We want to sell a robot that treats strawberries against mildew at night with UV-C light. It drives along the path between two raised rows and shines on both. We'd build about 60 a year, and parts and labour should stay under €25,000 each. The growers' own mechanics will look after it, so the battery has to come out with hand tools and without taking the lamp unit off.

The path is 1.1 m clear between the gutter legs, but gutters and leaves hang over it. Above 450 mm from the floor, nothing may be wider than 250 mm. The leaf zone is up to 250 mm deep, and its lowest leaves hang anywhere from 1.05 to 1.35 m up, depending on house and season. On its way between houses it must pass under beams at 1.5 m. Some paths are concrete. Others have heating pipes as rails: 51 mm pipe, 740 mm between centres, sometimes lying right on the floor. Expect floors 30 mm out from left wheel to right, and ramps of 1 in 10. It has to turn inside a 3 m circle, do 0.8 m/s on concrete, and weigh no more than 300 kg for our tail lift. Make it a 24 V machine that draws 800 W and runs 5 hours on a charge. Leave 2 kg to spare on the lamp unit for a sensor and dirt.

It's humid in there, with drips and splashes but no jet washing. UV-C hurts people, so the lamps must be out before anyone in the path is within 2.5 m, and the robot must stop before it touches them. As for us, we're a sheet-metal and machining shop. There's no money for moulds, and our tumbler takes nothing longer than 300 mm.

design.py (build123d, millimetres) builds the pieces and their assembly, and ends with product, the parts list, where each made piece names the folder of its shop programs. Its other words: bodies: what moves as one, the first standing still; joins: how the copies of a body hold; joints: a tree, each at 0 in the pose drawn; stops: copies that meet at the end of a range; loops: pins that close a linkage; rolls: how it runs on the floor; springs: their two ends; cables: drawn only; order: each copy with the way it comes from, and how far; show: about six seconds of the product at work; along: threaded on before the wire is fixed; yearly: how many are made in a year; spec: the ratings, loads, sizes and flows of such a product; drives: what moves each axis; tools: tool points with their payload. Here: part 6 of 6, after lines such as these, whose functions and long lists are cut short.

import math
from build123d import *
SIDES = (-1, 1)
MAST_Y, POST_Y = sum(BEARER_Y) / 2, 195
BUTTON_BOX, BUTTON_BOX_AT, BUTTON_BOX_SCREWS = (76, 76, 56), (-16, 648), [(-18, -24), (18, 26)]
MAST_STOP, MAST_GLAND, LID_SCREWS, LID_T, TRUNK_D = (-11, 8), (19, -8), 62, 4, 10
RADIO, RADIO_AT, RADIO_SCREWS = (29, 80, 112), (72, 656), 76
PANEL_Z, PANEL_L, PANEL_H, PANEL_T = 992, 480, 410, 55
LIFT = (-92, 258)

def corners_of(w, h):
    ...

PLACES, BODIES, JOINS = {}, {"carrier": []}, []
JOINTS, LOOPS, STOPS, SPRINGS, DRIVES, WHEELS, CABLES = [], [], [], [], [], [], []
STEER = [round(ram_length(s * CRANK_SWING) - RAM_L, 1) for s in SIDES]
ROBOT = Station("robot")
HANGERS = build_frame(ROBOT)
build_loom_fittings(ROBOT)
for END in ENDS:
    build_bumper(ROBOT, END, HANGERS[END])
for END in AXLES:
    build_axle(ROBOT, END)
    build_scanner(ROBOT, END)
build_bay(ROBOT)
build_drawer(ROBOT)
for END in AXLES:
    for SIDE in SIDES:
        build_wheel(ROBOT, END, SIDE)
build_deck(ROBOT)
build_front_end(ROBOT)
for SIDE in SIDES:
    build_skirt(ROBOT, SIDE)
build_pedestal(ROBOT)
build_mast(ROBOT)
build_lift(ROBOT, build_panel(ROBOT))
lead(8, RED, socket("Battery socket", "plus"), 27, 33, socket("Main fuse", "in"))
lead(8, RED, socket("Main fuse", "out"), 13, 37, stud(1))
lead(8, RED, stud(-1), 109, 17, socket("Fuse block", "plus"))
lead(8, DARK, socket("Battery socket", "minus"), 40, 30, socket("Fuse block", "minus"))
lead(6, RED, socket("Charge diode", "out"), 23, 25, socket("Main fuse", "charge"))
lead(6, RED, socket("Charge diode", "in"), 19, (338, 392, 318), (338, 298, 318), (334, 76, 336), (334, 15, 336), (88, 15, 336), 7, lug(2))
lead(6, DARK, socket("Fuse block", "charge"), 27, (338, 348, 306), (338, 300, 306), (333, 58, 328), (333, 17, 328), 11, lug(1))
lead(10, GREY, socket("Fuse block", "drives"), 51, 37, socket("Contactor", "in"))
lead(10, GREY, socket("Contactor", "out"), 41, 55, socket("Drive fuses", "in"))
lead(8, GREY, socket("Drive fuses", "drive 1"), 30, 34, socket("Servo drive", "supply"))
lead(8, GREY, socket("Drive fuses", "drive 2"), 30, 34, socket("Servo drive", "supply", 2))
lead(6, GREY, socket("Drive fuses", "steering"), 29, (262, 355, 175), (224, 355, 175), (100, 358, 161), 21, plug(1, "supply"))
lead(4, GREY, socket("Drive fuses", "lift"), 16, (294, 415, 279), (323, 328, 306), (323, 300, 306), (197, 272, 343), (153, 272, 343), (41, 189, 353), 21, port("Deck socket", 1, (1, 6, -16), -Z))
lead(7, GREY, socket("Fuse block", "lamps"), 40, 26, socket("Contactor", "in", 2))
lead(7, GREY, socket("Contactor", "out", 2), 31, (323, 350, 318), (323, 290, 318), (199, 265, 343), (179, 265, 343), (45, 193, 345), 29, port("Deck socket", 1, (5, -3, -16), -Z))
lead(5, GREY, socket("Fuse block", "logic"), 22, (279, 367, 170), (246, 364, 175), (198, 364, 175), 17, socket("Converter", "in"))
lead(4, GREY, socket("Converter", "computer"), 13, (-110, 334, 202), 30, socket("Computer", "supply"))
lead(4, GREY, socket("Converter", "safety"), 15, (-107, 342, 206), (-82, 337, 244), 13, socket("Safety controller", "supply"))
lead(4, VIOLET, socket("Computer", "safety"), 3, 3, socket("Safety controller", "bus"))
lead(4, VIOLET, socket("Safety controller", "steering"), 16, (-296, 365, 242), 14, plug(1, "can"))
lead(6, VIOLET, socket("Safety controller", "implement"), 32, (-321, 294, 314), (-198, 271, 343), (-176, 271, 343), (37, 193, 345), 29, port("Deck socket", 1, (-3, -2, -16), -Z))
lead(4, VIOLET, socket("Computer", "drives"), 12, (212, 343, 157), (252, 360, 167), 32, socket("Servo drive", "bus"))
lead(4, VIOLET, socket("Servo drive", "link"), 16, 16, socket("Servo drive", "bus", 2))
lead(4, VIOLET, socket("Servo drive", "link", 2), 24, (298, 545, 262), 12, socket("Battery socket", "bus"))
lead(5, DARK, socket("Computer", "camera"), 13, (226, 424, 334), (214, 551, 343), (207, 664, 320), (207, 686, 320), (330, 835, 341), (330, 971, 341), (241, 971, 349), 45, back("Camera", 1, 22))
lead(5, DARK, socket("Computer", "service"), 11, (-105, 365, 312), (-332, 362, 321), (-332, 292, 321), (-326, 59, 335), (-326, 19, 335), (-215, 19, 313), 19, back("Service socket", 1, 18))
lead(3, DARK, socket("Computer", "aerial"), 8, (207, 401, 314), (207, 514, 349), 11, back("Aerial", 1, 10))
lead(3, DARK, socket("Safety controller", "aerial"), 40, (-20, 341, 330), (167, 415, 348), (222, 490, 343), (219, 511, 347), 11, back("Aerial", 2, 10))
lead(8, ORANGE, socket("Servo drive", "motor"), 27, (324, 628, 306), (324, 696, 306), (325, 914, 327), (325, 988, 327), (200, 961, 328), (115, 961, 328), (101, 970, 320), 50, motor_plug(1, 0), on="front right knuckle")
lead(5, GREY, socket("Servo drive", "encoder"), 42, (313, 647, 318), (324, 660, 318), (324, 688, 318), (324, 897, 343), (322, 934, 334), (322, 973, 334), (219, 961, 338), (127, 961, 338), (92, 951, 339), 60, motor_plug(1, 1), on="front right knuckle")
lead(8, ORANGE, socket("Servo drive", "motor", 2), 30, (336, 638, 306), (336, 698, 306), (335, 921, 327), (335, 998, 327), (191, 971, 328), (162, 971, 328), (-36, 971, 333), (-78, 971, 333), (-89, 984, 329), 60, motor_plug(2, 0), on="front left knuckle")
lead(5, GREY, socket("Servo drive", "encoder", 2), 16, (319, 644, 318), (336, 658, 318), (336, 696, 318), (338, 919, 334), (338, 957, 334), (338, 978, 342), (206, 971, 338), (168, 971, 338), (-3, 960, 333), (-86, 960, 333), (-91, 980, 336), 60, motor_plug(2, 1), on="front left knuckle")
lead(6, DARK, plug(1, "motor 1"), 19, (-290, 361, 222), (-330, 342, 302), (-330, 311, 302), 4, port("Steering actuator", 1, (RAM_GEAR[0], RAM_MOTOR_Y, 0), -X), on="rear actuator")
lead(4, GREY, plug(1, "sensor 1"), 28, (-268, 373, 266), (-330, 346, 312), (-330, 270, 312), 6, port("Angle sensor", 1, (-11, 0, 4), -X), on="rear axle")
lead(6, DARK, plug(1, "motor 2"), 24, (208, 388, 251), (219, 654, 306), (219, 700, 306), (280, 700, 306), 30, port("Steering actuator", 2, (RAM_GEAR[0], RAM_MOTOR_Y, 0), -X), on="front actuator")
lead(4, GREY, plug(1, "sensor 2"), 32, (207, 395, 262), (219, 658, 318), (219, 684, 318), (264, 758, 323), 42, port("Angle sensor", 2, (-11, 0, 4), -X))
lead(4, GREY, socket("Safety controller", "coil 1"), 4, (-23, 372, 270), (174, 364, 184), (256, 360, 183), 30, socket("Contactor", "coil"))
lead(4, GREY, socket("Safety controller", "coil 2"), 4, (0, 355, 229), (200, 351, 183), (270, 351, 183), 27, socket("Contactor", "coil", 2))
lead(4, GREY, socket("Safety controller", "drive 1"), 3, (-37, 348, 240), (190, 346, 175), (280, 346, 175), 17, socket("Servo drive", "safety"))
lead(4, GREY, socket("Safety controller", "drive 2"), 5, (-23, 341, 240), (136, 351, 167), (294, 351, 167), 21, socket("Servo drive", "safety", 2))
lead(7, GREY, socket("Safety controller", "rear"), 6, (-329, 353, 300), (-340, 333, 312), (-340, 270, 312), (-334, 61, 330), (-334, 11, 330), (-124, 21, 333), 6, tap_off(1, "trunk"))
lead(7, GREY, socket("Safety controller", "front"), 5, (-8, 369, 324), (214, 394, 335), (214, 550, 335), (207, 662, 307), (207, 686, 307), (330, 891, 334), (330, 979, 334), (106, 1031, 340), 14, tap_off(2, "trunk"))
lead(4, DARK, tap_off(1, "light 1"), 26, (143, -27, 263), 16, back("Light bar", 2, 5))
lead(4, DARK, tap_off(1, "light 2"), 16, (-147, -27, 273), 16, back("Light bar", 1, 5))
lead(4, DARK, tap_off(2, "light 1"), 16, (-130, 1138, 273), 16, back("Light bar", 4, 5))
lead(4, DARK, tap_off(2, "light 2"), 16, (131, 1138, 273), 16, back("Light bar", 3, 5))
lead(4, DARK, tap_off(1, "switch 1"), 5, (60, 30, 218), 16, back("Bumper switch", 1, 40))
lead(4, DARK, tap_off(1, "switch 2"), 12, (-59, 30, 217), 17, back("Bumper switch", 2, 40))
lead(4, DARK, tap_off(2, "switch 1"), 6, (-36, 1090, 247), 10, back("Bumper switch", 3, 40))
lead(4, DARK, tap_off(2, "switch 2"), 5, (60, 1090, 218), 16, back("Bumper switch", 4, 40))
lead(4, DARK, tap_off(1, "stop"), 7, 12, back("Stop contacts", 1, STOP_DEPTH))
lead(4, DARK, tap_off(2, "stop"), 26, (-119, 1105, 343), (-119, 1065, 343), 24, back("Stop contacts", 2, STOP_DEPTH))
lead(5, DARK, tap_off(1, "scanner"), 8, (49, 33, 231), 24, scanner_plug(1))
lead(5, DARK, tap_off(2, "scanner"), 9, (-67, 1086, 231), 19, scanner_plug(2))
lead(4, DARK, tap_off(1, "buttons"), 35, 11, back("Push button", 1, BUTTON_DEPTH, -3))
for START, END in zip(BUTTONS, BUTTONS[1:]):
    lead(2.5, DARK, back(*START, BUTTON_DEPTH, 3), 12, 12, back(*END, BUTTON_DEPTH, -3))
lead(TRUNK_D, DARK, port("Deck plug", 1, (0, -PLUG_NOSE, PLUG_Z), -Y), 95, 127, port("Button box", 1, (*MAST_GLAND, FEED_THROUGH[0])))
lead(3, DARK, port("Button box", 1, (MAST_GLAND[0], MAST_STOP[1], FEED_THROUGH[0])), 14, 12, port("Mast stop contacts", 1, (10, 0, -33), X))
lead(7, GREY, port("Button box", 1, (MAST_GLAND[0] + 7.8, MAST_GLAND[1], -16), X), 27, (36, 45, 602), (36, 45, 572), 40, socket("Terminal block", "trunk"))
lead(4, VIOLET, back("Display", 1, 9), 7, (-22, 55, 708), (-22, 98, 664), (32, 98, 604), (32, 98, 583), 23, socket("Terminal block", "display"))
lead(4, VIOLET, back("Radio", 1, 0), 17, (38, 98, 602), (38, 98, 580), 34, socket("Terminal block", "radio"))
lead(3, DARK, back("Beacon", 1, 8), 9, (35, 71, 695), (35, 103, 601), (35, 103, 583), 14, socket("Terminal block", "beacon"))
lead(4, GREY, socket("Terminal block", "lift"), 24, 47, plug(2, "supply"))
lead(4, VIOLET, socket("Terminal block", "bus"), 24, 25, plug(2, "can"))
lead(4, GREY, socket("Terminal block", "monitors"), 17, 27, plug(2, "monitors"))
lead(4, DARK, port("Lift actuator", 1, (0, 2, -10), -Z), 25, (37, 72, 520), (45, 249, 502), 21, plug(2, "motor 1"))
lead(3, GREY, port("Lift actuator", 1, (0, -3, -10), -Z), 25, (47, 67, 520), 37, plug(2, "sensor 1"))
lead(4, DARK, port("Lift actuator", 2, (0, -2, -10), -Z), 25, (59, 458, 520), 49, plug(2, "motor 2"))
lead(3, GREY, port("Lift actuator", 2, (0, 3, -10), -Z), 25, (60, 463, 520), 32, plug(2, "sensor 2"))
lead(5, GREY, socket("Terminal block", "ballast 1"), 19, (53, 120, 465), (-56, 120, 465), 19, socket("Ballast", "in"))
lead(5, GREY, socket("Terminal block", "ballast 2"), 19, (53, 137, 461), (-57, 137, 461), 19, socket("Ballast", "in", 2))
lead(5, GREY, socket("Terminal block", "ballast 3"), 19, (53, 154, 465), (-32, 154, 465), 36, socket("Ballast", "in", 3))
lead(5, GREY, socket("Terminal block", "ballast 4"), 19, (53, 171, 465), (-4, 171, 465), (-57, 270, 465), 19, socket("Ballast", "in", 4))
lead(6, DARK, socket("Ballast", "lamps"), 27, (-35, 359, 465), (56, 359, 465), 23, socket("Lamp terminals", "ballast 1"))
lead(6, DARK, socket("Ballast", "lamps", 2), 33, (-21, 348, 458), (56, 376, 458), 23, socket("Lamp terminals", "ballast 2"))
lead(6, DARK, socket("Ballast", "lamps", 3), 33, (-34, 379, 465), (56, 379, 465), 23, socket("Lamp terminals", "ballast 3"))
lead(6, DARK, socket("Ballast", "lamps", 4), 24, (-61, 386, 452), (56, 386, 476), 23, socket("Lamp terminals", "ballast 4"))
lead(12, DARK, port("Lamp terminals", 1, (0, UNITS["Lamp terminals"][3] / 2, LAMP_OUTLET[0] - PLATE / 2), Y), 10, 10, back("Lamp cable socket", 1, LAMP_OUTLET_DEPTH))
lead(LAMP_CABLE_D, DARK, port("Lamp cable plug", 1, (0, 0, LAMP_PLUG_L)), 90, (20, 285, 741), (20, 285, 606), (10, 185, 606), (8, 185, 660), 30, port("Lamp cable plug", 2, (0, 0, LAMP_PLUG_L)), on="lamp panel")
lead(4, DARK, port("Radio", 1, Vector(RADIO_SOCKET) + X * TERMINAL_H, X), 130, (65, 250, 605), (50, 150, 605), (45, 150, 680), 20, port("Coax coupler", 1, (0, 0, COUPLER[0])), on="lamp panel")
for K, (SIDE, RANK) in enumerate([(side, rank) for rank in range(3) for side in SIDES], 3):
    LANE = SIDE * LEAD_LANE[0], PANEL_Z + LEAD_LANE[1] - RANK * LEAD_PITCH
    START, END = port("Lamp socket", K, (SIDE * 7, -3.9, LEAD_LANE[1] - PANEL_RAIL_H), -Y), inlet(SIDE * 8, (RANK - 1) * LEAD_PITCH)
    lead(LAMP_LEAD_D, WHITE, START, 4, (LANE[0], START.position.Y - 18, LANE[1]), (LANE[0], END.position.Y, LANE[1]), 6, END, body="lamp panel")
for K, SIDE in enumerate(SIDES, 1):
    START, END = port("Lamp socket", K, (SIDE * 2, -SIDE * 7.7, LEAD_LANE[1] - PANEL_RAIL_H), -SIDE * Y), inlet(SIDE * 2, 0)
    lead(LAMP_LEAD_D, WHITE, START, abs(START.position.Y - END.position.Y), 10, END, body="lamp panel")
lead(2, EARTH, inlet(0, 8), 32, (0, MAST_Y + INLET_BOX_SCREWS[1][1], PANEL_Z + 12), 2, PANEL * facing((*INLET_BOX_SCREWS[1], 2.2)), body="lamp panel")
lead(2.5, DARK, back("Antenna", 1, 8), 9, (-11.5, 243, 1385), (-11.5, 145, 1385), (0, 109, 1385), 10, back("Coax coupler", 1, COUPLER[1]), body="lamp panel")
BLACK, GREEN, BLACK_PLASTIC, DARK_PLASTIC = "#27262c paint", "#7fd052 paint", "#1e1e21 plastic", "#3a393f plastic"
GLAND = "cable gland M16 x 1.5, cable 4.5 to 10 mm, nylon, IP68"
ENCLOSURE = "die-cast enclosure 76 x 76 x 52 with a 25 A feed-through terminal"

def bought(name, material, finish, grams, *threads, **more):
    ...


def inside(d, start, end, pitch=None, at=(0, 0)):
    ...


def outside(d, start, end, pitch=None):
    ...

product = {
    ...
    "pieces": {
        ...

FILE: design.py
        "Gland body": bought(GLAND, "pa6", BLACK_PLASTIC, 3.3, outside(16, 1, -7, 1.5)),
        "Gland seal": bought(GLAND, "rubber", "black rubber", 1),
        "Gland dome nut": bought(GLAND, "pa6", BLACK_PLASTIC, 2.1),
        "Button box": bought(ENCLOSURE, "aluminium", BLACK, 150, *[inside(4, BUTTON_BOX[2] - LID_T, BUTTON_BOX[2] - LID_T - 10, at=p) for p in corners_of(LID_SCREWS, LID_SCREWS)]),
        "Button box lid": bought("lid of the die-cast enclosure 76 x 76, tapped M16", "aluminium", BLACK, 50, inside(16, 0, LID_T, 1.5, MAST_GLAND)),
        "Display": bought("lamp hour and status display 24 V 1 W, CAN, 22 mm mounting", "pc", "#15181c plastic", 25, outside(22, 0, -9, 1.5)),
        "Beacon": bought("LED warning beacon with sounder 24 V 2 W, 22 mm mounting", "pc", "#e6d5b4 plastic", 25, outside(22, 0, -8, 1.5)),
        "Radio": bought("ultra-wideband locator radio 24 V 2 W, CAN, IP67", "abs", BLACK_PLASTIC, 190, *[{"male": False, "d": 4, "pitch": 0.7, "from": [-RADIO[1] / 2, s * RADIO_SCREWS / 2, RADIO[0] / 2], "to": [10 - RADIO[1] / 2, s * RADIO_SCREWS / 2, RADIO[0] / 2]} for s in SIDES]),
        "Lamp socket": bought("snap-in lamp socket G10q with potted leads, UV-proof, 2 A", "pbt", "white plastic", 6),
        "Lamp": bought("UV-C lamp 254 nm 40 W, T5 x 357, four-pin, with shatter sleeve", "glass", "#e4ebf5 glass", 45),
        "Lamp boot": bought("silicone sealing boot for a T5 lamp on a G10q socket, IP65", "silicone", "white silicone", 3),
        "Antenna": bought("ultra-wideband puck antenna with M12 stud", "abs", BLACK_PLASTIC, 30, outside(12, 0, -8, 1)),
    },
    "bodies": BODIES,
    # Each screw without a lock nut goes in with medium threadlocker, which is listed as no join
    "joins": JOINS,
    "joints": JOINTS,
    "loops": LOOPS,
    "stops": STOPS,
    "springs": SPRINGS,
    "drives": DRIVES,
    "rolls": {"along": [0, 1, 0], "wheels": WHEELS},
    "tools": [{"on": "Socket rail-1", "at": [0, MAST_Y, PANEL_Z + PANEL_H / 2], "payload_kg": 2}],  # the panel is the tool; this is its margin for dirt and a sensor
    # Rails. Battery 25.6 V 200 Ah -> blind-mating socket -> 16 mm2 -> main fuse 100 A -> isolator -> fuse block.
    #   charge  29.2 V, 30 A: contacts -> 6 mm2 -> ideal diode with its 40 A fuse -> main fuse, on the battery's side of the isolator, so that with the key out a docked robot is dead
    #   drives  24 V, 57 A rated, 97 A peak: 2 x 16 mm2 -> contactor 1 (150 A, with precharge) -> drive fuses
    #             30 A each -> 2 x 6 mm2 -> servo drives 1 and 2; 20 A -> 2 x 2.5 mm2 -> axis board 1; 5 A -> 2 x 0.75 mm2 -> deck socket -> mast cable -> axis board 2
    #   lamps   24 V, 15 A: fuse 25 A -> 2 x 4 mm2 -> contactor 2 -> deck socket -> mast cable -> fused terminal block -> four ballasts and the beacon, and nothing else
    #   logic   24 V, 3 A: fuse 7.5 A -> 2 x 1 mm2 -> converter -> 12 V 2.5 A for computer and camera, and regulated 24 V 2 A for the safety controller,
    #             which passes it to scanners, switches, lights and contactor coils, and in the violet cables to both axis boards, radio and display; no stop cuts it
    #   5 V, 0.2 A on each axis board, for its controller and sensors; its bridges bear 35 V, against the 29.2 V of a full charge; a TVS array at its bus plug guards both CAN lines
    # Loads and inputs:
    #   wheel motors, 20 A rated, 40 A peak, and their spring brakes, 0.5 A: servo drives 1 and 2, orange cables (3 x 2.5 + 4 x 0.5 mm2)
    #   the monitor switch on each brake's hand release: two cores of the orange cable -> its servo drive's monitor input -> safety controller, by the drive's safety lead
    #   motor encoders: servo drives 1 and 2, grey cables beside them
    #   steering actuators, 7 A: bridges 1 (rear) and 2 (front) of axis board 1; angle sensors: its two sensor inputs
    #   lift actuators, 1.5 A: the two bridges of axis board 2, which limits them to 1.8 A and keeps them level by their Hall tracks on its sensor inputs
    #   lamps, 8 x 40 W: two to a ballast, whose outputs are isolated from battery and frame -> lamp terminals -> panel cable -> inlet -> each socket's own leads
    #   the ballasts' lamp monitors: the four monitor inputs of axis board 2
    #   two scanners, rear and front stop buttons, four bumper switches, three push buttons, key switch, four light bars: safety controller, by the two splitters
    #   mast stop button: safety controller, by the feed-through terminal, the mast cable and the deck socket
    #   CAN (violet): computer -> servo drive 1 -> servo drive 2 -> battery; computer -> safety controller -> axis board 1, and -> deck socket -> axis board 2, radio, display
    #   camera, service socket and aerial 1: computer; aerial 2: safety controller; the panel's antenna: radio, by a coaxial lead of its own
    # What the safety controller does:
    #   a stop button drops both contactors and, as a second channel, each servo drive's torque and the ballasts' enable; the brakes close and the actuators lock themselves
    #   anything in the leading scanner's protective field stops the wheels, closes the brakes and drops the lamps' enable and contactor 2; the robot starts again only after a reset
    #   anything in either scanner's lamp field drops the lamps in the same way and limits the watched speed from 1 to 0.3 m/s; their warning fields put the lamps out earlier still
    #   a pitch of more than 2 degrees also limits the watched speed to 0.3 m/s; the computer slows the robot ahead of the ramps on its map
    #   the lamps also go out after 2 s of standstill; only to dock, at 0.1 m/s with the lamps out, is the rear protective field cut back to the bumper
    #   a bumper switch that sees no steel, as over all the stroke past 6 mm, stops the wheels and puts the lamps out
    #   after a bump, the reset button lets the robot back away at 0.1 m/s with that bumper still in; no reset or power-up frees the lamps or the other way until it is out
    #   the lamps need contactor 2, whose mirror contact it reads back, and its own enable line; it gives both only while the radio link to the greenhouse's door switches says searched and shut, and both lamp fields are free,
    #     and gives the enable 10 s after the contactor has started the beacon; the robot travels, lifts and finds its place with contactor 2 open
    #   the key switch takes the torque off and opens both brakes, so that one person can push the robot; with a flat battery, each brake's lever latches open
    #   while either lever's monitor switch is open, both drives stay without torque and the light bars flash
    #   at each power-up and reset, and before each run, each drive pulls with 50 N m against its closed brake (80 N m at the wheel); if an encoder moves, the robot stays where it is
    "cables": CABLES,
    # Clinch nuts and standoffs are pressed into the bare sheets, before welding and coating, and their threads are plugged for the coat.
    # Rivet nuts, which are sold 0.1 under their holes and swell to fill them, go into masked holes after it, as bushes and dowels do.
    # The coating is no step of the order, and each cable is laid before the cover over it goes on
    "order": ROBOT.steps,
    "show": [
        {"move": {"lift": LIFT[1] - 10}, "seconds": 1.2},
        {"light": True, "seconds": 0.4},
        {"move": {"roll": 600}, "seconds": 1.6, "steady": True},
        {"move": {"lift": LIFT[0] + 5}, "seconds": 1.2},
        {"move": {"front steering": STEER[1] - 2, "rear steering": STEER[0] + 2}, "seconds": 0.8},
        {"move": {"front steering": STEER[0] + 2, "rear steering": STEER[1] - 2}, "seconds": 1},
        {"move": {"front steering": 0, "rear steering": 0, "lift": 0, "roll": 0}, "seconds": 1.2},
    ],
    "spec": {
        "size": [None, None, PANEL_Z + PANEL_H + 13],
        "grams": 250000,
        "volts": 24, "watts": 800, "run_hours": 5,
    },
}
